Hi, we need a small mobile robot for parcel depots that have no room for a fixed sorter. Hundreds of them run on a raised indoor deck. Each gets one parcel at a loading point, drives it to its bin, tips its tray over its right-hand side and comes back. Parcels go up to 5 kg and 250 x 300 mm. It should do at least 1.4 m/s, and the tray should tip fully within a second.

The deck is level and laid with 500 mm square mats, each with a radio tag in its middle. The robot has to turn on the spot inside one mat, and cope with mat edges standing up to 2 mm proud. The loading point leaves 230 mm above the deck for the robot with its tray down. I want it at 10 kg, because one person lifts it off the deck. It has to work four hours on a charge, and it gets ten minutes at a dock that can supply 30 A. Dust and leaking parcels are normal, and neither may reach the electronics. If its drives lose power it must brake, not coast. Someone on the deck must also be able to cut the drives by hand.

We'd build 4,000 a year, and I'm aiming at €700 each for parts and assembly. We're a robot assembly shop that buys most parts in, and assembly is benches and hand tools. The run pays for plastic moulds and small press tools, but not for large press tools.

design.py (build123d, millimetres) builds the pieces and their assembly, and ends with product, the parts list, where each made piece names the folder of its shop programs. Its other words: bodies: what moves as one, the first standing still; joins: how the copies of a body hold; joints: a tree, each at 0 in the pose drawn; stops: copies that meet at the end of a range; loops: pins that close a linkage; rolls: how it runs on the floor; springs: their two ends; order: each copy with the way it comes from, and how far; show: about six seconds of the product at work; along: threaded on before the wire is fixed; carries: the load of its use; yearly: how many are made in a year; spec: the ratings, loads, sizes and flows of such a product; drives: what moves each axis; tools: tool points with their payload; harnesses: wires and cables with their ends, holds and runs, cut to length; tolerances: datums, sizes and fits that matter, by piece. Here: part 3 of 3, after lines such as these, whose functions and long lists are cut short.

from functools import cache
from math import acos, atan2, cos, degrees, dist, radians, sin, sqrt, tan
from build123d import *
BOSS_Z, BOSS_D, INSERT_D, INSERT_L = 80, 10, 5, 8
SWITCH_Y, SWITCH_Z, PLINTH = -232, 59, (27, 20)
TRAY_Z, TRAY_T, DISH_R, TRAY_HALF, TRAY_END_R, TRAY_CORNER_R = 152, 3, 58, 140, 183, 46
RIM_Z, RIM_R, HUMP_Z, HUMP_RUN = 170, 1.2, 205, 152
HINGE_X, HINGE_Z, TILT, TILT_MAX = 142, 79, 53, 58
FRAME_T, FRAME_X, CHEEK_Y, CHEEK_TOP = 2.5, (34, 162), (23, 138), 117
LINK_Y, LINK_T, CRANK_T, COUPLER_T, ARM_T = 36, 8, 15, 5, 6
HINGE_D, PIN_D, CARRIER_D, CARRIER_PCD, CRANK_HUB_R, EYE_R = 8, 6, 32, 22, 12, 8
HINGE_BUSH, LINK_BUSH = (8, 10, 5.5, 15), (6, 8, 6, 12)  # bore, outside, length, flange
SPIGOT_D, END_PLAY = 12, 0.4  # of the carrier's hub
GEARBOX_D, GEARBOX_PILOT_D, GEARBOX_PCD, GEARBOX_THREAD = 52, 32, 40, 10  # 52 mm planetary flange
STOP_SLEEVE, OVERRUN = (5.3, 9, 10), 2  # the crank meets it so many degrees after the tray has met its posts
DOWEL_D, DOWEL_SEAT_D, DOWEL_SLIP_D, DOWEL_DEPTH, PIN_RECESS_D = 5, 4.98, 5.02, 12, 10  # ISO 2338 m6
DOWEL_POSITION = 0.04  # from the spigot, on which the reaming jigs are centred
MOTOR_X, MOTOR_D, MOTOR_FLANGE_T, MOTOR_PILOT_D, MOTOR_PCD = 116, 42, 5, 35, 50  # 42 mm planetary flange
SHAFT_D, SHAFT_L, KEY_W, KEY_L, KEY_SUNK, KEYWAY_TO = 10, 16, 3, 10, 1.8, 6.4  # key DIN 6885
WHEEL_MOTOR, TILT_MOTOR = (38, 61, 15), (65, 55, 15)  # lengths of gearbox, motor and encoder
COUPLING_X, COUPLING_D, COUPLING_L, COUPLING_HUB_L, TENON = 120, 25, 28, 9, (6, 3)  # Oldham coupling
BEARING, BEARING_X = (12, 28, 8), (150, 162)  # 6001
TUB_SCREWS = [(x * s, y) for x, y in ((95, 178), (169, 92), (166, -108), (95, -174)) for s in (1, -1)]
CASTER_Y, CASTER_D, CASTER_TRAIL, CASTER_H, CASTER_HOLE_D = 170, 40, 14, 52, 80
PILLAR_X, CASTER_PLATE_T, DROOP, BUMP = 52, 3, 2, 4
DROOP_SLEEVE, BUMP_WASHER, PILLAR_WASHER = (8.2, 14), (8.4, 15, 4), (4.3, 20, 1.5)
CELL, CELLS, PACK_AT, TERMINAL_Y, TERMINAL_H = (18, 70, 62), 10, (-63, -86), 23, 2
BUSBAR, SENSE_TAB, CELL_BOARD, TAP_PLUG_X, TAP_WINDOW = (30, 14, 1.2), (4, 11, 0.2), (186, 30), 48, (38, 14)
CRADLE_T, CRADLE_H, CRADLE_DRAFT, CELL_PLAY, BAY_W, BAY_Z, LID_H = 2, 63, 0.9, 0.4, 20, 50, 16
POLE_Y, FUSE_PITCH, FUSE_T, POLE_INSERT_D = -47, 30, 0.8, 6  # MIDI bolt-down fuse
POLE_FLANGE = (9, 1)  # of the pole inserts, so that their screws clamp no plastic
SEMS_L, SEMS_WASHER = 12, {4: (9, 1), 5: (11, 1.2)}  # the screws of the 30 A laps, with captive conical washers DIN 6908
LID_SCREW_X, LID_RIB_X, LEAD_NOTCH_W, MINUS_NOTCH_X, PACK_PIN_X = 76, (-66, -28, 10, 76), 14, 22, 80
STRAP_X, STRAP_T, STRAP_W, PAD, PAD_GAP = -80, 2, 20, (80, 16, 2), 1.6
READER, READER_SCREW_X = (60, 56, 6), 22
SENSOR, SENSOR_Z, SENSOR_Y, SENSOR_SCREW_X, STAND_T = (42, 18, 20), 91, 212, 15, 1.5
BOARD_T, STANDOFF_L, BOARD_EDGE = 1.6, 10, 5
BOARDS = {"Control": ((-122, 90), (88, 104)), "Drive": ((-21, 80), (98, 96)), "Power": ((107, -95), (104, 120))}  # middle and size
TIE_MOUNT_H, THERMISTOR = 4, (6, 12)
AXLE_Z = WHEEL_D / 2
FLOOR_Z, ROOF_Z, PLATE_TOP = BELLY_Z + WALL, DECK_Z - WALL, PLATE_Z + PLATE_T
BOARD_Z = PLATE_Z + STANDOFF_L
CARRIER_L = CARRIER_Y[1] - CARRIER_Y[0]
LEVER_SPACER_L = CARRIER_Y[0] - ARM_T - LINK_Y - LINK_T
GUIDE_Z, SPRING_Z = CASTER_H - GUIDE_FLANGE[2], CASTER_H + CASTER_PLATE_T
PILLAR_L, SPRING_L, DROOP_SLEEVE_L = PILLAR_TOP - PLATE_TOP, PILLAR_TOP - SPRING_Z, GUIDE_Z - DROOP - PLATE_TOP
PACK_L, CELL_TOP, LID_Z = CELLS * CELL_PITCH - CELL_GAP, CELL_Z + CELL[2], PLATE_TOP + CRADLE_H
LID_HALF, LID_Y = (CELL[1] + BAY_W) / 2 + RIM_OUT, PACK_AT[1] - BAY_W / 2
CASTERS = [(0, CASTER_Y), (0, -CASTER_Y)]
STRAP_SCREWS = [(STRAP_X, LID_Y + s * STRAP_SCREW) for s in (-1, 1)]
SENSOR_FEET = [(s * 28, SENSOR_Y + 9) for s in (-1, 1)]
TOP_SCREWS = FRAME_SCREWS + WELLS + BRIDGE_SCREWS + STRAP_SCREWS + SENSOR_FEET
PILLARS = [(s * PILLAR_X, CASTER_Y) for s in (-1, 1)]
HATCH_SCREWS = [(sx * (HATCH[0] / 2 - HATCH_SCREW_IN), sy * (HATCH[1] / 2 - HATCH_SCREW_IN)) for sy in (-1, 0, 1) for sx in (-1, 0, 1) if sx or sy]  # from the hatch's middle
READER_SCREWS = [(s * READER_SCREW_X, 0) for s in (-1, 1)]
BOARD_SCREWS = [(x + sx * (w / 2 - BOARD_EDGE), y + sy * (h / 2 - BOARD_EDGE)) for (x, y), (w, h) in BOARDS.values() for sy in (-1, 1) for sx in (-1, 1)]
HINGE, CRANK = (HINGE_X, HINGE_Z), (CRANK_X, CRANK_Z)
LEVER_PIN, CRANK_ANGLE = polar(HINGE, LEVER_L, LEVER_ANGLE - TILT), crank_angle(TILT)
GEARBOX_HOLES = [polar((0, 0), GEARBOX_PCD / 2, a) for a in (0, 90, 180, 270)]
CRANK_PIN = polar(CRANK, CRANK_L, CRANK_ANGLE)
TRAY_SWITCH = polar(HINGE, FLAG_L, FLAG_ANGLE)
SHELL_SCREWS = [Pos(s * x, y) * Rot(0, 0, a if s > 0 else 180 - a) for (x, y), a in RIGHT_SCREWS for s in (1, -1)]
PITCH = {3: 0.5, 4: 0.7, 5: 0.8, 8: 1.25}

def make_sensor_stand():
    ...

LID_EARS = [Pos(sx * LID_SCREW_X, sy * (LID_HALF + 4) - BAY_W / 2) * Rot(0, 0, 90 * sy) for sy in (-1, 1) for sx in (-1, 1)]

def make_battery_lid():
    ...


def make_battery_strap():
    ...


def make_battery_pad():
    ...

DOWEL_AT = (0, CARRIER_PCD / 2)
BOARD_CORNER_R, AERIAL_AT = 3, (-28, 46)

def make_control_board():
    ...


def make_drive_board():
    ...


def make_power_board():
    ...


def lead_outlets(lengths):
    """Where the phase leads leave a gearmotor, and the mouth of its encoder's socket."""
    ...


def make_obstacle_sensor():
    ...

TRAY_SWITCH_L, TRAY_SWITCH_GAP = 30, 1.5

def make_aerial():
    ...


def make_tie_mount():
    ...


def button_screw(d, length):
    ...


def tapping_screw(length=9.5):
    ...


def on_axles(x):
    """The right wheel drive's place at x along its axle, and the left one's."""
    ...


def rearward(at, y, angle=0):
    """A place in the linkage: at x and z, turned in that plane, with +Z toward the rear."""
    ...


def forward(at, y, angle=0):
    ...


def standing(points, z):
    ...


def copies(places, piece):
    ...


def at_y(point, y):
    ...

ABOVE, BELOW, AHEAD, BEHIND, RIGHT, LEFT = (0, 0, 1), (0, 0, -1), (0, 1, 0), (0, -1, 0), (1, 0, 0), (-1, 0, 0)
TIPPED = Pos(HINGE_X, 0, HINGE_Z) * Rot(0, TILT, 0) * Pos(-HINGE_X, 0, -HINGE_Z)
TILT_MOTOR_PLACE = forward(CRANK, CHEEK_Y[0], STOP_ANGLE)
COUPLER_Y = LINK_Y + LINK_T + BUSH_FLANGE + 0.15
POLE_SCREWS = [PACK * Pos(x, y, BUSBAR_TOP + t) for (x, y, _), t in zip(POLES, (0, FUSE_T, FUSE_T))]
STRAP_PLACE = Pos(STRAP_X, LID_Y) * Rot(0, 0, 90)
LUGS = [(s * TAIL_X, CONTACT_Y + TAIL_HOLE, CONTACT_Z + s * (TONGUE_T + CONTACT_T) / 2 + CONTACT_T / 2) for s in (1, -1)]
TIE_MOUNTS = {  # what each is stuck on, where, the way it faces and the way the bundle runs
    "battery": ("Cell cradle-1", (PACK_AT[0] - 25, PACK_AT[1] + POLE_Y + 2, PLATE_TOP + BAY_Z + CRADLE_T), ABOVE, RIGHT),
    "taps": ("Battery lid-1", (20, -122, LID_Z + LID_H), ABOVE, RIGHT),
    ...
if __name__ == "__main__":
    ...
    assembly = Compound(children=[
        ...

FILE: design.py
        *copies([*[Pos(*PACK_AT, CELL_TOP) * Pos(s * (CELL_BOARD[0] - PAD[0]) / 2, 0) for s in (-1, 1)], STRAP_PLACE * Pos(0, 0, LID_Z + LID_H)], make_battery_pad()),  # Battery pad
        Pos(*PACK_AT, LID_Z) * make_battery_lid(),  # Battery lid-1
        *copies([Pos(*PACK_AT, LID_Z + 3) * p for p in LID_EARS], tapping_screw()),  # Lid screw
        STRAP_PLACE * make_battery_strap(),  # Battery strap-1
        *copies(standing(STRAP_SCREWS, PLATE_TOP + STRAP_T), button_screw(4, 8)),  # Strap screw

        Pos(*BOARDS["Control"][0], BOARD_Z) * make_control_board(),  # Control board-1
        Pos(*BOARDS["Control"][0], BOARD_Z) * Pos(*AERIAL_AT, BOARD_T) * make_aerial(),  # Aerial-1
        Pos(*BOARDS["Drive"][0], BOARD_Z) * make_drive_board(),  # Drive board-1
        Pos(*BOARDS["Power"][0], BOARD_Z) * make_power_board(),  # Power board-1
        *copies(standing(BOARD_SCREWS, BOARD_Z + BOARD_T), button_screw(3, 6)),  # Board screw
        make_sensor_stand(),  # Sensor stand-1
        forward((0, SENSOR_Z), SENSOR_Y) * make_obstacle_sensor(),  # Obstacle sensor-1
        *copies([rearward((s * SENSOR_SCREW_X, SENSOR_Z), SENSOR_Y - STAND_T) for s in (-1, 1)], button_screw(3, 6)),  # Sensor screw
        *copies(standing(SENSOR_FEET, PLATE_TOP + STAND_T), button_screw(4, 6)),  # Stand screw
        *copies([Plane(at, x_dir=along, z_dir=up).location for _, at, up, along in TIE_MOUNTS.values()], make_tie_mount()),  # Tie mount
    ])


# ---------------------------------------------------------------- wiring
# The plugs' pins, from pin 1 on
LINK_NETS = ["+5V", "GND", "SDA", "SCL", "CHARGE", "RUN", "DOCKED", "TRAY", "LAMP1", "LAMP2", "LAMP3"]
DRIVE_NETS = ["GND", "GND", *[f"{motor}_{signal}" for motor in "LTR" for signal in ("U_PWM", "V_PWM", "W_PWM", "EN", "U_AMPS", "V_AMPS")]]
ENCODER_NETS = [net for motor in "LTR" for net in ("+5V", "GND", f"{motor}_A", f"{motor}_B", f"{motor}_ANGLE", None)]
READER_NETS, OBSTACLE_NETS = ["+5V", "GND", "TAG_TX", "TAG_RX"], ["+5V", "GND", "TOF_TX", "TOF_RX"]
LAMP_NETS, TRAY_NETS = ["LAMP1", "LAMP2", "LAMP3", "GND"], ["+5V", "GND", "TRAY"]
TAP_NETS = [*[f"TAP{k}" for k in range(CELLS + 1)], "NTC", "NTC_RETURN"]

# Rails:   BAT+   ten titanate cells, 23 V, behind a 40 A fuse in the pack; 30 A of charge from the dock's contacts by relay K1,
#                 which the processor and the cell monitor each drop ("Dock", "Battery")
#          VM     23 V, 8 A, 15 A at peak; from BAT+ by a 15 A fuse and relay K2, which the main switch, the processor and the cell monitor drop;
#                 relay K3 drops with it and brakes all motors through a resistor ("Motor supply")
#          VSW    23 V, 0.3 A; from BAT+ by a fuse and the monitor's low-voltage cut-off, or from the dock by a fuse; then through the main switch
#                 in the rear pocket, which is the stop by hand on a standing robot only; feeds the relay coils and the converter ("Main switch")
#          +5V    1 A, converter on the power board; +3V3, 0.3 A, regulator on the control board ("Signals", "Bridge signals")
# Motors:  left, tilt and right on the drive board's bridges J3, J4 and J5, 3 A, 6 A at peak, each with a slow 5 A fuse and two current sensors
#          ("Left motor", "Motor supply", "Right motor")
# Inputs:  three encoders with absolute angle, control board J3 ("Signals"); floor reader J4; obstacle sensor J5; tray switch, power board J8;
#          cell voltages, fused on the cell board, and thermistor, power board J5 ("Cell taps")
COLOURS = ["white", "yellow", "green", "blue", "brown", "grey", "violet", "orange", "pink"]


def socket(board, ref, **more):
    return {"board": f"{board} board-1", "ref": ref, **more}


def end(on, by, at, out, **more):
    return {"on": on, "by": by, "at": list(at), "out": list(out), **more}


def ties(*names, bundle=4):
    """Cable ties that hold a bundle on its mounts."""
    return {name: {"tie": f"Tie mount-{k}", "at": list(Vector(at) + Vector(up) * (TIE_MOUNT_H + bundle / 2)), "along": list(along)}
            for k, (name, (_, at, up, along)) in enumerate(TIE_MOUNTS.items(), 1) if name in names}


def signals(nets, a, b, skip=0, amps=0.2):
    """Fine wires pin to pin; at the first end they begin after so many pins."""
    return [[net, f"{a}.{k + skip}", f"{b}.{k}", "AWG26 " + {"+5V": "red", "GND": "black"}.get(net, COLOURS[k % len(COLOURS)]), amps if net in ("+5V", "GND") else 0.02]
            for k, net in enumerate(nets, 1) if net]


def phases(motor, a, b):
    return [[f"{motor}_{phase}", f"{a}.{k}", f"{b}.{k}", f"AWG20 silicone {COLOURS[k]}", 3] for k, phase in enumerate("UVW", 1)]

MOTORS = {"L": ("Wheel gearmotor-2", on_axles(MOTOR_X)[1], WHEEL_MOTOR), "T": ("Tilt gearmotor-1", TILT_MOTOR_PLACE, TILT_MOTOR),
          "R": ("Wheel gearmotor-1", on_axles(MOTOR_X)[0], WHEEL_MOTOR)}


def motor_end(motor, outlet, by, **more):
    copy, place, lengths = MOTORS[motor]
    return end(copy, by, (place * Pos(*lead_outlets(lengths)[outlet])).position, Plane(place).y_dir, row=list(Plane(place).x_dir), **more)


LAID = "Stand screw-1"
harnesses = [
    # The pack's own lead is screwed on at the bench, and plugged in last
    {"name": "Battery", "after": "Pole screw-1",
     "ends": {"plug": socket("Power", "J1", after="Wheel screw-6"), "minus": end("Pole bar-1", "ring M5", POLE_SCREWS[0].position, RIGHT, row=ABOVE),
              "plus": end("Main fuse-1", "ring M5", POLE_SCREWS[2].position, BEHIND, row=ABOVE)},
     "holds": {**ties("battery", bundle=6), "fork": {"at": [26, -170, 90], "along": RIGHT}},
     "runs": [["plus", 48, [-3, -163, 90], "fork"], ["minus", 53, "battery", 128, [PACK_AT[0] + MINUS_NOTCH_X, LID_Y - LID_HALF, LID_Z + 5], "fork"], {"via": ["fork", 80, "plug"], "cover": "ties"}],
     "wires": [["BAT-", "plug.1", "minus.1", "8 mm2 silicone black", 30], ["BAT+", "plug.2", "plus.1", "8 mm2 silicone red", 30]]},
    {"name": "Dock", "after": LAID,
     "ends": {"plug": socket("Power", "J2"), **{pole: end(f"Contact-{k + 1}", "ring M4", LUGS[k], (1, 1, 0), row=ABOVE, mm2=8) for k, pole in enumerate(("plus", "minus"))}},  # lugs JIS R8-4
     "holds": {"fork": {"at": [55, -180, 88], "along": RIGHT}},
     "runs": [["plus", 38, "fork"], ["minus", 70, "fork"], {"via": ["fork", 85, "plug"], "cover": "ties"}],
     "wires": [["GND", "plug.1", "minus.1", "8 mm2 silicone black", 30], ["DOCK", "plug.2", "plus.1", "8 mm2 silicone red", 30]]},
    {"name": "Cell taps", "after": LAID, "ends": {"plug": socket("Power", "J5"), "pack": socket("Cell", "J1")},
     "holds": ties("taps"), "runs": [["pack", 60, "taps"], {"via": ["taps", 150, "plug"], "cover": "braid"}], "wires": signals(TAP_NETS, "plug", "pack")},
    {"name": "Main switch", "after": LAID,
     "ends": {"plug": socket("Power", "J4"), "switch": end("Main switch-1", "spade 4.8", (0, SWITCH_Y + 17, SWITCH_Z), AHEAD, row=RIGHT, pitch=7)},
     "holds": ties("switch 1", "switch 2"), "runs": [{"via": ["switch", 105, [40, -190, 60], "switch 1", 60, "switch 2", 55, "plug"], "cover": "sleeve"}],
     "wires": [[net, f"plug.{k}", f"switch.{k}", "AWG20 red", 0.3] for k, net in enumerate(("TO_SWITCH", "VSW"), 1)]},
    {"name": "Motor supply", "after": LAID,
     "ends": {"power": socket("Power", "J3"), "drive": socket("Drive", "J1"), "bridge": socket("Drive", "J4", keyed="label T"), "motor": motor_end("T", 0, "lead")},
     "holds": {**ties("supply", bundle=6), "fork": {"at": [0, 10, 72], "along": AHEAD}},
     "runs": [["power", 105, [50, -45, 52], "supply"], ["motor", 85, [46, -55, 52], "supply"], {"via": ["supply", 64, "fork"], "cover": "braid"},
              ["fork", 130, "drive"], ["fork", 50, "bridge"]],
     "wires": [["GND", "power.1", "drive.1", "AWG16 silicone black", 8], ["VM", "power.2", "drive.2", "AWG16 silicone red", 8], *phases("T", "bridge", "motor")]},
    *[{"name": f"{side} motor", "after": LAID, "ends": {"bridge": socket("Drive", ref, keyed=f"label {side[0]}"), "motor": motor_end(side[0], 0, "lead")},
       "runs": [{"via": ["motor", 65, "bridge"], "cover": "twisted"}], "wires": phases(side[0], "bridge", "motor")} for side, ref in (("Left", "J3"), ("Right", "J5"))],
    {"name": "Signals", "after": LAID,
     "ends": {"power": socket("Power", "J6"), "control": socket("Control", "J1"), "encoders": socket("Control", "J3"), **{motor: motor_end(motor, 1, "JST PH 5", keyed=f"label {motor}") for motor in MOTORS}},
     "holds": ties("signals 1", "signals 2", "signals 3", "signals 4", "signals 5", bundle=6),
     "runs": [["power", 55, "signals 1"], {"via": ["signals 1", 65, "signals 2", 61, "signals 3", 61, "signals 4", 110, [-140, -36, 55], "signals 5"], "cover": "braid"},
              ["T", 105, [44, -62, 36], "signals 2"], ["R", 100, [-5, -28, 60], "signals 3"], ["L", 135, [-45, -30, 68], "signals 4"], ["signals 5", 60, "control"], ["signals 5", 75, "encoders"]],
     "wires": [*signals(LINK_NETS, "power", "control", amps=0.7), *[wire for k, motor in enumerate(MOTORS) for wire in signals(ENCODER_NETS[6 * k:6 * k + 6], "encoders", motor, 6 * k, 0.03)]]},
    {"name": "Bridge signals", "after": LAID, "ends": {"control": socket("Control", "J2"), "drive": socket("Drive", "J2")},
     "runs": [["control", 60, "drive"]], "wires": signals(DRIVE_NETS, "control", "drive")},
    {"name": "Floor reader", "after": LAID,
     "ends": {"plug": socket("Control", "J4"), "reader": end("Floor reader-1", "lead", (-READER_SCREW_X, READER[1] / 2 - 3, FLOOR_Z + READER[2]), ABOVE, row=RIGHT)},
     "holds": ties("reader tie", bundle=3), "runs": [["reader", 40, "reader tie", 55, "plug"]], "wires": signals(READER_NETS, "plug", "reader")},
    {"name": "Obstacle sensor", "after": LAID,
     "ends": {"plug": socket("Control", "J5"), "sensor": end("Obstacle sensor-1", "lead", (0, SENSOR_Y, SENSOR_Z), BEHIND, row=RIGHT)},
     "holds": ties("sensor 1", "sensor 2", bundle=3), "runs": [{"via": ["sensor", 50, "sensor 1", 90, [-62, 197, 32], "sensor 2", 60, "plug"], "cover": "twisted"}],
     "wires": signals(OBSTACLE_NETS, "plug", "sensor")},
    {"name": "Tray switch", "after": LAID,
     "ends": {"plug": socket("Power", "J8"), "switch": end("Tray switch-1", "lead", at_y(TRAY_SWITCH, LINK_Y - TRAY_SWITCH_GAP - TRAY_SWITCH_L), BEHIND, row=RIGHT)},
     "holds": ties("tray tie", bundle=3), "runs": [{"via": ["switch", 45, "tray tie", 50, "plug"], "cover": "sleeve"}], "wires": signals(TRAY_NETS, "plug", "switch")},
    # The shell's one lead. Its free end is a service loop, plugged in from the right flank while the shell is held above the tub
    {"name": "Lamps", "after": "Post screw-1", "ends": {"plug": socket("Power", "J7", after="@shell"), "lamps": socket("Lamp", "J1")},
     "holds": ties("lamp tie", bundle=3), "runs": [{"via": ["lamps", 103, "lamp tie", 170, [160, -150, 95], [160, -140, 50], "plug"], "cover": "twisted"}],
     "wires": signals(LAMP_NETS, "plug", "lamps", amps=0.03)},
]


# ---------------------------------------------------------------- product
def named(piece, last, first=1):
    return [f"{piece}-{k}" for k in range(first, last + 1)]


def put(names, way=None, travel=30):
    step = {"put": [names] if isinstance(names, str) else names}
    return {**step, "from": list(way), "travel": travel} if way else step


def thread(d, at, out, depth, male=False):
    return {"male": male, "d": d, "pitch": PITCH[d], "from": list(at), "to": [a - depth * o for a, o in zip(at, out)]}


def slanted(angle):
    """A way in the linkage's plane."""
    return (cos(radians(angle)), 0, sin(radians(angle)))


YELLOW, BLACK, TINTED, ZINC, ALUMINIUM = "#f7b512 plastic", "#1b1b1c plastic", "#231a18 plastic", "zinc steel", "aluminium"
MADE = {
    "Tub": ("PC-ABS", BLACK), "Shell": ("ABS", YELLOW), "Tray": ("ABS", YELLOW), "Hatch": ("ABS", YELLOW),
    "Front band": ("PC", TINTED), "Lamp lens": ("PC", "#4a2f24 plastic"), "Rest post": ("TPU", "black rubber"),
    "Contact pocket": ("PA6-GF30 V0", BLACK), "Contact": ("copper", "silver"), "Dirt trough": ("ABS", BLACK), "Cell cradle": ("PC-ABS V0", BLACK),
    "Tyre": ("TPU", "black rubber"), "Wheel hub": ("aluminium 6061-T6", ALUMINIUM), "Wheel boss": ("aluminium 6061-T6", ALUMINIUM),
    "Axle": ("steel C45", "blackened steel"), "Bearing bracket": ("aluminium 6063-T6", ALUMINIUM), "Bearing spacer": ("aluminium 6061-T6", ALUMINIUM),
    "Wheel guard": ("aluminium 5052-H32", "dark grey paint"), "Chassis plate": ("aluminium 5052-H32", ALUMINIUM),
    "Caster bridge": ("steel DC01", ZINC), "Caster plate": ("mild steel S235", ZINC), "Caster pillar": ("hardened shaft steel", "blackened steel"),
    "Caster spring": ("stainless steel 304", "stainless steel"), "Tilt frame": ("structural steel S355", ZINC), "Crank": ("structural steel S355", ZINC),
    "Coupler": ("mild steel S235", ZINC), "Link pin": ("stainless steel 303", "stainless steel"), "Lever": ("aluminium 6061-T6", ALUMINIUM),
    "Lever spacer": ("aluminium 6061-T6", ALUMINIUM), "Arm": ("aluminium 6061-T6", ALUMINIUM), "Carrier hub": ("aluminium 6061-T6", ALUMINIUM),
    "Hinge shaft": ("hardened shaft steel", "blackened steel"), "Busbar": ("aluminium 1050-H14", ALUMINIUM), "Battery pad": ("foam", "black foam"),
    "Battery strap": ("steel DC01", "black paint"), "Sensor stand": ("galvanised steel DX51D", ZINC), "Tray rail": ("aluminium 6061-T6", ALUMINIUM),
    "Control board": ("FR4", "green plastic"), "Drive board": ("FR4", "green plastic"), "Power board": ("FR4", "green plastic"), "Lamp board": ("FR4", "green plastic"),
    "Cell board": ("FR4", "green plastic"), "Battery lid": ("PC-ABS V0", BLACK), "Pole bar": ("aluminium 1050-H14", "nickel"), "Cell pad": ("foam", "black foam"),
    "Hatch gasket": ("foam", "black foam"),
}
STANDARD = {
    "ISO7380 M4x6": ["Stand screw"], "ISO7380 M4x8": ["Tub screw", "Guard screw", "Bridge screw", "Frame screw", "Strap screw"],
    "ISO7380 M4x10": ["Pocket screw", "Pillar screw", "Trough screw"], "ISO7380 M3x6": ["Board screw", "Sensor screw"], "ISO7380 M3x8": ["Guide screw"],
    "ISO7380 M5x10": ["Bracket screw", "Tilt motor screw"], "ISO7380 M5x16": ["Arm screw"], "ISO7380 M5x40": ["Lever screw"],
    "ISO4762 M4x10": ["Axle screw"], "ISO4762 M4x12": ["Wheel motor screw"], "ISO4762 M5x20": ["Stop screw"],
    "ISO10642 M4x30": ["Tray screw"], "ISO10642 M3x8": ["Reader screw"], "TAPPING 2.9x9.5": ["Lamp screw", "Post screw", "Lid screw", "Hatch screw"], "TAPPING 2.9x8": ["Rail screw"],
    "ISO4026 M4x5": ["Crank set screw"], "ISO4026 M4x6": ["Axle set screw"], "ISO4026 M5x10": ["Hinge set screw"],
    "ISO2338 5x40": ["Lever dowel"], "ISO2338 5x16": ["Arm dowel"], "ISO2338 4x10": ["Chassis dowel"],
    "ISO10511 M4": ["Lug nut"], "ISO4035 M8x1": ["Switch nut"], "ISO7040 M8": ["Caster nut"], "CLINCH M4": ["Tub nut", "Plate nut"],
    "STANDOFF M3x10": ["Standoff"], "INSERT M4x8": ["Insert"], "DIN6799 5": ["Pin clip"], "DIN6799 6": ["Hinge clip"],
    "BEARING 6001": ["Bearing inner ring", "Bearing outer ring"], "MAGNET 6x3": ["Magnet"],
}
WHEEL_UNIT = "brushless gear motor 42 mm, 24 V 60 W 3000 rpm, planetary gearbox 8:1, keyed shaft, magnetic encoder 1024 counts with absolute PWM output"
TILT_UNIT = "brushless gear motor 42 mm, 24 V 50 W 3000 rpm, planetary gearbox 52 mm 100:1 for 30 Nm and 900 N radial, magnetic encoder 1024 counts with absolute PWM output"
CASTER_UNIT = "swivel castor 40 mm, polyurethane wheel, M8 stem, 25 kg"
BOUGHT = {
    "Shell screw": {"bought": "ISO7380 M4x35", "finish": "blackened steel"},
    "Wheel screw": {"bought": "ISO4762 M4x12", "finish": "blackened steel"},
    "Wheel gearmotor": {"bought": WHEEL_UNIT, "finish": "black paint", "material": "steel", "grams": 720},
    "Wheel motor shaft": {"bought": WHEEL_UNIT, "finish": "steel", "material": "steel", "grams": 30},
    "Tilt gearmotor": {"bought": TILT_UNIT, "finish": "black paint", "material": "steel", "grams": 1080, "threads": [thread(5, (x, y, 0), ABOVE, GEARBOX_THREAD) for x, y in GEARBOX_HOLES]},
    "Tilt motor shaft": {"bought": TILT_UNIT, "finish": "steel", "material": "steel", "grams": 40},
    "Coupling hub": {"bought": "Oldham coupling hub 25 mm, bore 10 with keyway", "finish": ALUMINIUM, "material": "aluminium",
                     "threads": [thread(4, (0, COUPLING_D / 2, COUPLING_HUB_L / 2), AHEAD, (COUPLING_D - SHAFT_D) / 2)]},
    "Coupling disc": {"bought": "Oldham coupling disc 25 mm, 4 Nm, 0.2 mm offset", "finish": "black plastic", "material": "acetal (POM)"},
    "Main switch": {"bought": "SWITCH rocker", "finish": "#5a1c18 plastic"},
    "Main fuse": {"bought": "MIDI bolt-down fuse 40 A 32 V", "finish": "tin", "material": "copper", "grams": 4},
    "Pole insert": {"bought": "knurled brass heat-set insert M5 for a {} hole, flange {} x {}".format(POLE_INSERT_D, *POLE_FLANGE), "finish": "brass", "material": "brass",
                    "threads": [thread(5, (0, 0, 0), ABOVE, POLE_FLANGE[1] + INSERT_L)]},
    **{name: {"bought": f"button head socket screw M{d}x{SEMS_L} with captive conical spring washer DIN 6908", "finish": ZINC, "material": "steel",
              "threads": [thread(d, (0, 0, 0), ABOVE, SEMS_L - SEMS_WASHER[d][1], True)]} for name, d in (("Lug screw", 4), ("Pole screw", 5))},  # tightened to 2 and 3.5 Nm
    "Sense tab": {"bought": "nickel weld tab {} x {} x {}".format(*SENSE_TAB), "finish": "nickel", "material": "nickel", "grams": 0.1},
    "Caster stem": {"bought": CASTER_UNIT, "finish": ZINC, "material": "steel", "grams": 24, "threads": [thread(8, (0, 0, CASTER_H), BELOW, 14, True)]},
    "Caster fork": {"bought": CASTER_UNIT, "finish": ZINC, "material": "steel", "grams": 38},
    "Caster wheel": {"bought": CASTER_UNIT, "finish": "grey plastic", "material": "PA6", "grams": 25},
    "Cell": {"bought": "lithium titanate prismatic cell 2.3 V 4 Ah, 10 C, sleeved, weld terminals", "finish": "blue plastic", "material": "aluminium", "grams": 145},
    "Floor reader": {"bought": "RFID reader module 13.56 MHz, ferrite-backed, 5 V 0.5 W, UART", "finish": "black plastic", "grams": 28,
                     "threads": [thread(3, (x, y, 0), BELOW, READER[2]) for x, y in READER_SCREWS]},
    "Obstacle sensor": {"bought": "infrared time-of-flight obstacle sensor, 5 V 0.7 W, UART", "finish": "black plastic", "grams": 18,
                        "threads": [thread(3, (s * SENSOR_SCREW_X, 0, 0), BELOW, 6) for s in (-1, 1)]},
    "Tray switch": {"bought": "Hall proximity sensor M8x1, 30 long, 5 V, NPN", "finish": "nickel", "material": "brass", "grams": 10, "threads": [{**thread(8, (0, 0, 0), ABOVE, TRAY_SWITCH_L, True), "pitch": 1}]},
    "Thermistor": {"bought": "NTC thermistor 10 k, epoxy tab with leads", "finish": "black plastic", "grams": 0.5},
    "Aerial": {"bought": "helical aerial 868 MHz, solder-on", "finish": "copper", "material": "phosphor bronze", "grams": 1},
    "Key": {"bought": "parallel key DIN 6885 A 3x3x10", "finish": "steel", "material": "steel C45"},
    "Crank key": {"bought": "parallel key DIN 6885 B 4x4x14", "finish": "steel", "material": "steel C45"},
    "Stop sleeve": {"bought": "steel spacer {} x {} x {}".format(*STOP_SLEEVE), "finish": ZINC, "material": "steel"},
    "Guide bush": {"bought": "flanged linear ball bushing LMH8LUU", "finish": "steel", "material": "bearing steel 100Cr6", "grams": 43},
    "Bump washer": {"bought": "rubber washer {} x {} x {}".format(*BUMP_WASHER), "finish": "black rubber", "material": "rubber NBR"},
    "Circlip": {"bought": "circlip DIN 472 28x1.2", "finish": "blackened steel", "material": "spring steel", "flexible": True},
    "Axle washer": {"bought": "large washer 4.3 x 12 x 1", "finish": ZINC, "material": "steel"},
    "Droop sleeve": {"bought": "nylon spacer {} x {} x {}".format(*DROOP_SLEEVE, DROOP_SLEEVE_L), "finish": "white plastic", "material": "PA6"},
    "Pillar washer": {"bought": "large washer {} x {} x {}".format(*PILLAR_WASHER), "finish": ZINC, "material": "steel"},
    "Tie mount": {"bought": "self-adhesive cable tie mount 12 x 12", "finish": "white plastic", "material": "ABS"},
    **{name: {"bought": "flanged polymer plain bearing {} x {} x {}".format(*size), "finish": "dark grey plastic", "material": "PA6"}
       for name, size in (("Hinge bush", HINGE_BUSH), ("Link bush", LINK_BUSH))},
}


def wheel_body(k):
    counts = {**dict.fromkeys(("Wheel motor shaft", "Coupling disc", "Axle", "Bearing spacer", "Wheel boss", "Axle washer", "Axle screw", "Wheel hub", "Tyre"), 1),
              "Coupling hub": 2, "Axle set screw": 2, "Bearing inner ring": 2, "Key": 3}
    return [f"{piece}-{k + 2 * n}" for piece, count in counts.items() for n in range(count)] + named("Wheel screw", 3 * k, 3 * k - 2)


def drive_steps(k, s):
    out, inward, keyed = (s, 0, 0), (-s, 0, 0), (0, s, 0)
    return [{"group": f"axle {k}", "steps": [
                put(f"Axle-{k}"), put([f"Bearing inner ring-{k}", f"Bearing outer ring-{k}"], out, 50), put(f"Bearing spacer-{k}", out, 50),
                put([f"Bearing inner ring-{k + 2}", f"Bearing outer ring-{k + 2}"], out), put([f"Key-{k}", f"Key-{k + 2}"], keyed),
                put(f"Coupling hub-{k + 2}", inward), put(f"Axle set screw-{k + 2}", BELOW), put(f"Coupling disc-{k}", inward)]},
            {"group": f"motor {k}", "steps": [
                put([f"Wheel gearmotor-{k}", f"Wheel motor shaft-{k}"]), put(f"Key-{k + 4}", keyed), put(f"Coupling hub-{k}", out), put(f"Axle set screw-{k}", ABOVE)]},
            {"group": f"drive {k}", "steps": [
                put(f"Bearing bracket-{k}"), put(named("Chassis dowel", 2 * k, 2 * k - 1), BELOW), put(f"@axle {k}", out, 70), put(f"Circlip-{k}", out),
                put(f"Wheel guard-{k}", out), put(named("Guard screw", 2 * k, 2 * k - 1), out),
                put(f"Wheel boss-{k}", out), put(f"Axle washer-{k}", out), put(f"Axle screw-{k}", out),
                put(f"@motor {k}", inward), put(named("Wheel motor screw", 4 * k, 4 * k - 3), inward, 130), *stick_mounts(f"Bearing bracket-{k}")]}]


def stick_mounts(*hosts):
    return [put(f"Tie mount-{k}", up, 90) for k, (host, _, up, _) in enumerate(TIE_MOUNTS.values(), 1) if host in hosts]


def caster(k):
    return [f"Caster stem-{k}", f"Caster fork-{k}", f"Caster wheel-{k}"]


# Every screw in a metal thread goes in with a threadlocking patch, but for the shell's and the boards'
order = [
    *drive_steps(1, 1), *drive_steps(2, -1),
    {"group": "caster slide", "steps": [put("Caster plate-1"), put(named("Guide bush", 2), BELOW, 50), put(named("Guide screw", 4), BELOW)]},
    *[{"group": f"bump stop {k}", "steps": [put(f"Pillar washer-{k}"), put(f"Bump washer-{k}", BELOW)]} for k in (1, 2)],
    # the pillars' lower screws are tightened with the slide on, which sets their distance
    {"group": "chassis", "steps": [
        put("Chassis plate-1"), put(named("Tub nut", len(TUB_SCREWS)), ABOVE), put(named("Plate nut", len(TOP_SCREWS)), BELOW), put(named("Standoff", len(BOARD_SCREWS)), BELOW),
        put(named("Chassis dowel", 6, 5), ABOVE), *stick_mounts("Chassis plate-1"),
        put("@drive 1", ABOVE), put(named("Bracket screw", 4), BELOW), put("@drive 2", ABOVE, 80), put(named("Bracket screw", 8, 5), BELOW),
        put(named("Caster pillar", 2), ABOVE, 80), put(named("Pillar screw", 2), BELOW), put(named("Droop sleeve", 2), ABOVE, 90),
        put("@caster slide", ABOVE, 90), put(named("Caster spring", 2), ABOVE, 60), put("@bump stop 1", ABOVE), put("@bump stop 2", ABOVE), put(named("Pillar screw", 4, 3), ABOVE),
        put("Caster bridge-1", ABOVE, 90), put(named("Bridge screw", 2), ABOVE, 100)]},
    {"group": "crank", "steps": [put("Crank-1"), put("Link pin-1", BEHIND)]},
    {"group": "lever", "steps": [put("Lever-1"), put("Link pin-2", BEHIND), put("Magnet-1", BEHIND)]},
    {"group": "coupler", "steps": [put("Coupler-1"), put(named("Link bush", 2), BEHIND)]},
    {"group": "carrier", "steps": [
        put("Carrier hub-1"), put("Arm dowel-1", AHEAD), put("Lever dowel-1", BEHIND, 60),
        put("Arm-2", AHEAD), put(named("Arm screw", 3), AHEAD), put("Arm-1", BEHIND, 50), put("Lever spacer-1", BEHIND, 50),
        put("@lever", BEHIND), put(named("Lever screw", 3), BEHIND, 60)]},
    {"group": "tray switch", "steps": [put("Tray switch-1"), put("Switch nut-1", AHEAD)]},
    # the tilt drive is built and tried at the bench, and goes in as one module
    {"group": "tilt drive", "steps": [
        put("Tilt frame-1"), {"put": ["Hinge bush-1"], "path": [[0, 10, 0], [0, 0, 60]]}, {"put": ["Hinge bush-2"], "path": [[0, -10, 0], [0, 0, 60]]},
        put("@tray switch", BEHIND), {"put": ["Switch nut-2"], "path": [[0, 12, 0], [0, 0, 40]]},
        put(["Tilt gearmotor-1", "Tilt motor shaft-1"], BEHIND), put(named("Tilt motor screw", 3), AHEAD, 130), put("Stop sleeve-1", AHEAD, 130), put("Stop screw-1", AHEAD, 130),
        put("Crank key-1", AHEAD, 130), put("@crank", AHEAD, 130), put("Crank set screw-1", slanted(CRANK_ANGLE - 90), 40),
        put("@carrier", ABOVE, 90), put("Hinge shaft-1", AHEAD, 140), put(named("Hinge clip", 2), ABOVE, 60), put("Hinge set screw-1", slanted(180 - TILT), 70),
        {"put": ["@coupler"], "path": [[0, 10, 0], [-90, 0, 0]]}, {"put": named("Pin clip", 2), "path": [[0, 0, -15], [0, 10, 0], [-90, 0, 0]]}]},
    # the pack is built, closed and tried at the bench; bars and tabs are laser welded from above
    {"group": "cells", "steps": [put("Cell-1"), *[put(copy, RIGHT) for k in range(1, CELLS) for copy in (f"Cell pad-{k}", f"Cell-{k + 1}")]]},
    {"group": "cell board", "steps": [put("Cell board-1"), put(named("Sense tab", CELLS + 1), ABOVE), put("Thermistor-1", BELOW), put(named("Battery pad", 2), BELOW)]},
    {"group": "battery", "steps": [
        put("Cell cradle-1"), put(named("Pole insert", 3), ABOVE), *stick_mounts("Cell cradle-1"), put("@cells", ABOVE, 80),
        put(named("Busbar", CELLS - 1) + named("Pole bar", 2), ABOVE), put("@cell board", ABOVE), put("Main fuse-1", ABOVE), put(named("Pole screw", 3), ABOVE),
        put("Battery lid-1", ABOVE), put(named("Lid screw", 4), ABOVE), *stick_mounts("Battery lid-1")]},
    {"group": "strap", "steps": [put("Battery strap-1"), put("Battery pad-3", BELOW, 90)]},
    # the pocket is moulded round its contacts, not slid on; each ring lug lies under its screw's head and goes on with it
    {"group": "pocket", "steps": [put(named("Contact", 2)), put("Contact pocket-1", BEHIND), put(named("Lug screw", 2), ABOVE), put(named("Lug nut", 2), BELOW, 50), put("Main switch-1", BEHIND)]},
    {"group": "sensor", "steps": [put("Sensor stand-1"), put("Obstacle sensor-1", AHEAD), put(named("Sensor screw", 2), BEHIND), *stick_mounts("Sensor stand-1")]},
    {"group": "tray", "steps": [put("Tray-1"), put(named("Tray rail", 2), slanted(-90 - TILT)), put(named("Rail screw", 4), slanted(-90 - TILT))]},
    {"group": "control", "steps": [put("Control board-1"), put("Aerial-1", ABOVE)]},
    {"group": "hatch", "steps": [put("Hatch-1"), put("Hatch gasket-1", BELOW)]},
    *[{"group": f"wheel {k}", "steps": [put(f"Wheel hub-{k}"), put(f"Tyre-{k}", RIGHT if k == 1 else LEFT)]} for k in (1, 2)],  # the tyre is moulded on, not slid on
    {"group": "shell", "steps": [
        put("Shell-1"), {"put": ["Front band-1"], "path": [[0, -8, 0], [0, 0, -70]]}, put("Lamp lens-1", BELOW, 90), put("Lamp board-1", BELOW, 90), put(named("Lamp screw", 2), BELOW, 90),
        *stick_mounts("Shell-1"), put(named("Rest post", 4), ABOVE), put(named("Post screw", 8), ABOVE)]},
    put("Tub-1"), put(named("Insert", 10), ABOVE, 50), put("Floor reader-1", ABOVE, 90), put(named("Reader screw", 2), BELOW),
    put("@chassis", ABOVE, 100), put(named("Tub screw", len(TUB_SCREWS)), BELOW), put(caster(1), BELOW, 70), put(caster(2), BELOW, 70), put(named("Caster nut", 2), ABOVE, 60),
    put("@pocket", ABOVE, 60), put(named("Pocket screw", 2), ABOVE, 60),
    put("@control", ABOVE, 90), put("Drive board-1", ABOVE, 90), put("Power board-1", ABOVE, 90), put(named("Board screw", len(BOARD_SCREWS)), ABOVE, 90),
    put("@tilt drive", ABOVE, 100), put(named("Frame screw", 4), ABOVE, 110),
    {"put": ["Dirt trough-1"], "path": [[-45, 0, 0], [0, 0, 22], [-60, 0, 30], [0, 0, 60]]}, put(named("Trough screw", 2), ABOVE, 120),
    put("@battery", ABOVE, 110), put("@strap", ABOVE, 110), put(named("Strap screw", 2), ABOVE, 110),
    put("@sensor", ABOVE, 110), put(named("Stand screw", 2), ABOVE, 110),
    put("@wheel 1", RIGHT), put(named("Wheel screw", 3), RIGHT), put("@wheel 2", LEFT), put(named("Wheel screw", 6, 4), LEFT),
    put("@shell", ABOVE, 230), put(named("Shell screw", len(SHELL_SCREWS)), ABOVE, 60), put("@hatch", ABOVE), put(named("Hatch screw", len(HATCH_SCREWS)), ABOVE),
    put("@tray", slanted(90 - TILT), 100), put(named("Tray screw", 4), slanted(90 - TILT), 60),
]

BARS = ["Pole bar-1", *named("Busbar", CELLS - 1), "Pole bar-2"]
TRAY_MIDDLE, LIP, HINGE_TORQUE = list((TIPPED * Pos(0, 0, TRAY_Z + TRAY_T)).position), (-179, -97, RIM_Z), 15

product = {
    "name": "Tilt-tray parcel sorting robot",
    "yearly": 4000,
    "pieces": {**{name: {"folder": name.lower().replace(" ", "_"), "material": material, "finish": finish} for name, (material, finish) in MADE.items()},
               **{name: {"bought": size} for size, names in STANDARD.items() for name in names}, **BOUGHT},
    "bodies": {
        "chassis": ["Tub-1"], "right wheel": wheel_body(1), "left wheel": wheel_body(2),
        "tray": ["Tray-1", *named("Tray screw", 4), *named("Tray rail", 2), *named("Rail screw", 4), *named("Arm", 2), *named("Arm screw", 3), "Carrier hub-1", "Hinge set screw-1", "Hinge shaft-1", *named("Hinge clip", 2),
                 "Lever dowel-1", "Arm dowel-1", "Lever spacer-1", "Lever-1", *named("Lever screw", 3), "Magnet-1", "Link pin-2", "Pin clip-2"],
        "crank": ["Tilt motor shaft-1", "Crank key-1", "Crank-1", "Crank set screw-1", "Link pin-1", "Pin clip-1"],
        "coupler": ["Coupler-1", *named("Link bush", 2)],
        "caster slide": ["Caster plate-1", *named("Guide bush", 2), *named("Guide screw", 4), "Caster stem-1", "Caster nut-1"],
        "front fork": ["Caster fork-1"], "front caster": ["Caster wheel-1"], "rear fork": ["Caster fork-2"], "rear caster": ["Caster wheel-2"]},
    "joins": [
        *[[copy, "Chassis plate-1", "press"] for copy in named("Tub nut", len(TUB_SCREWS)) + named("Plate nut", len(TOP_SCREWS)) + named("Standoff", len(BOARD_SCREWS))],  # clinched
        *[[copy, "Tilt frame-1", "press"] for copy in named("Hinge bush", 2)],
        *[[f"Chassis dowel-{2 * k + n}", host, "press"] for k, host in enumerate(("Bearing bracket-1", "Bearing bracket-2", "Chassis plate-1")) for n in (1, 2)],
        *[[copy, host, "press"] for host, inserts in (("Tub-1", named("Insert", 10)), ("Cell cradle-1", named("Pole insert", 3))) for copy in inserts],  # knurled, and melted in with a hot tip
        *[[f"Bearing inner ring-{k + n}", f"Axle-{k}", "press"] for k in (1, 2) for n in (0, 2)],
        *[join for k in (1, 2) for join in ([f"Tyre-{k}", f"Wheel hub-{k}", "overmould"], ["Contact pocket-1", f"Contact-{k}", "overmould"], [f"Circlip-{k}", f"Bearing bracket-{k}", "snap"],
                                            [f"Link bush-{k}", "Coupler-1", "press"], [f"Bump washer-{k}", f"Pillar washer-{k}", "glue"], [f"Battery pad-{k}", "Cell board-1", "glue"])],
        ["Lever dowel-1", "Carrier hub-1", "press"], ["Arm dowel-1", "Carrier hub-1", "press"],
        ["Link pin-1", "Crank-1", "press"], ["Link pin-2", "Lever-1", "press"], ["Magnet-1", "Lever-1", "glue"], ["Battery pad-3", "Battery strap-1", "glue"],
        *[[bar, f"Cell-{k}", "weld"] for k in range(1, CELLS + 1) for bar in BARS[k - 1:k + 1]], *[[f"Cell pad-{k}", f"Cell-{k}", "glue"] for k in range(1, CELLS)],
        *[join for k, bar in enumerate(BARS, 1) for join in ([f"Sense tab-{k}", bar, "weld"], [f"Sense tab-{k}", "Cell board-1", "solder"])],
        *[[f"Tie mount-{k}", host, "glue"] for k, (host, *_) in enumerate(TIE_MOUNTS.values(), 1)], ["Thermistor-1", "Cell-5", "glue"], ["Thermistor-1", "Cell board-1", "solder"],
        ["Front band-1", "Shell-1", "glue"], ["Lamp lens-1", "Shell-1", "glue"], ["Hatch gasket-1", "Hatch-1", "glue"],
        ["Main switch-1", "Contact pocket-1", "snap"], ["Aerial-1", "Control board-1", "solder"]],
    "joints": [
        *[{"name": f"{side} wheel", "type": "hinge", "on": "chassis", "moves": f"{side} wheel", "at": [s * BEARING_X[1], 0, AXLE_Z], "axis": [-1, 0, 0]} for side, s in (("right", 1), ("left", -1))],
        {"name": "tilt", "type": "hinge", "on": "chassis", "moves": "tray", "at": at_y(HINGE, sum(CHEEK_Y) / 2), "axis": AHEAD, "range": [-TILT, TILT_MAX - TILT]},
        {"name": "crank", "type": "hinge", "on": "chassis", "moves": "crank", "at": at_y(CRANK, CHEEK_Y[0]), "axis": AHEAD},
        {"name": "crank pin", "type": "hinge", "on": "crank", "moves": "coupler", "at": at_y(CRANK_PIN, COUPLER_Y + COUPLER_T / 2), "axis": AHEAD},
        {"name": "caster spring", "type": "slide", "on": "chassis", "moves": "caster slide", "at": [PILLAR_X, CASTER_Y, CASTER_H], "axis": ABOVE, "range": [-DROOP, BUMP]},
        *[joint for end, on, (x, y) in zip(("front", "rear"), ("caster slide", "chassis"), CASTERS) for joint in (
            {"name": f"{end} swivel", "type": "hinge", "on": on, "moves": f"{end} fork", "at": [x, y, CASTER_H - 6], "axis": ABOVE},
            {"name": f"{end} caster", "type": "hinge", "on": f"{end} fork", "moves": f"{end} caster", "at": [x, y - CASTER_TRAIL, CASTER_D / 2], "axis": [-1, 0, 0]})]],
    "loops": [{"between": ["coupler", "tray"], "at": at_y(LEVER_PIN, COUPLER_Y + COUPLER_T / 2), "axis": AHEAD}],
    # The tray rests on its posts, and a crank that runs on meets its stop sleeve; tipped, the controller stops it 0.8 degrees short of the crank's dead centre
    "stops": [{"joint": "tilt", "at": -TILT, "between": ["Tray-1", "Rest post-1"]},
              {"joint": "caster spring", "at": -DROOP, "between": ["Guide bush-1", "Droop sleeve-1"]},
              {"joint": "caster spring", "at": BUMP, "between": ["Guide bush-1", "Bump washer-1"]}],
    "springs": [{"copy": f"Caster spring-{k}", "from": ["caster slide", [x, y, SPRING_Z]], "to": ["chassis", [x, y, SPRING_Z + SPRING_L]]} for k, (x, y) in enumerate(PILLARS, 1)],
    "rolls": {"along": AHEAD, "wheels": [["right wheel", "Tyre-1"], ["left wheel", "Tyre-2"], ["front caster", "Caster wheel-1"], ["rear caster", "Caster wheel-2"]]},
    # Wheels: 0.19 Nm x 8 x 0.9; 375 rpm gives 1.57 m/s. Tilt: 0.16 Nm x 100 x 0.7 at the crank; the linkage gives 6 times that
    # at lift-off and twice at mid-stroke; the speed is the mean of a stroke, 151 degrees of crank in 0.85 s.
    # The tilt motor's current limit follows the crank's angle, so that the hinge never gets more than its peak.
    "drives": [*[{"joint": f"{side} wheel", "by": [f"Wheel gearmotor-{k}", f"Wheel motor shaft-{k}"], "rated": 1.35, "peak": 2.7, "speed": 2250} for k, side in ((1, "right"), (2, "left"))],
               {"joint": "tilt", "by": ["Tilt gearmotor-1", "Tilt motor shaft-1"], "rated": 18, "peak": 30, "speed": 68}],
    "tools": [{"on": "Tray-1", "at": TRAY_MIDDLE, "payload_kg": 5}],
    "carries": [{"on": ["Tray-1"], "newtons": 50}],
    "tolerances": {
        "Carrier hub": {"datums": [[CARRIER_PCD / 2, 0, 0], [SPIGOT_D / 2, 0, -ARM_T / 2]],
                        "features": [{"at": [*DOWEL_AT, z], "size": "H7", "position": DOWEL_POSITION} for z in (DOWEL_DEPTH / 2, CARRIER_L - DOWEL_DEPTH / 2)]},
        **{name: {"datums": [[CARRIER_PCD / 2, 0, 0], [0, 0, t / 2]], "features": [{"at": [*DOWEL_AT, t / 2], "size": "H7", "position": DOWEL_POSITION}]}
           for name, t in (("Arm", ARM_T), ("Lever spacer", LEVER_SPACER_L), ("Lever", LINK_T))}},
    "harnesses": harnesses,
    "order": order,
    "show": [{"move": {"tilt": -TILT}, "seconds": 1}, {"move": {"roll": 600}, "seconds": 1.5}, {"move": {"tilt": TILT_MAX - TILT}, "seconds": 0.9},
             {"move": {"tilt": -TILT}, "seconds": 0.9}, {"move": {"roll": 0}, "seconds": 1.5}, {"move": {"tilt": 0}, "seconds": 0.8}],
    "spec": {"size": [None, 480, None], "grams": 10000, "volts": 23, "run_hours": 4,
             "loads": [{"joint": "tilt", "newton_metres": HINGE_TORQUE},
                       {"on": "Tray-1", "newtons": round(1000 * HINGE_TORQUE / HINGE_X), "way": list(slanted(-90 - TILT)), "at": TRAY_MIDDLE},  # the parcel's push at that torque
                       {"on": "Tray-1", "newtons": round(1000 * HINGE_TORQUE / (HINGE_X - LIP[0])), "way": list(slanted(-90 - TILT)),
                        "at": list((TIPPED * Pos(*LIP)).position)}]},  # a hand that holds the far lip against it
}
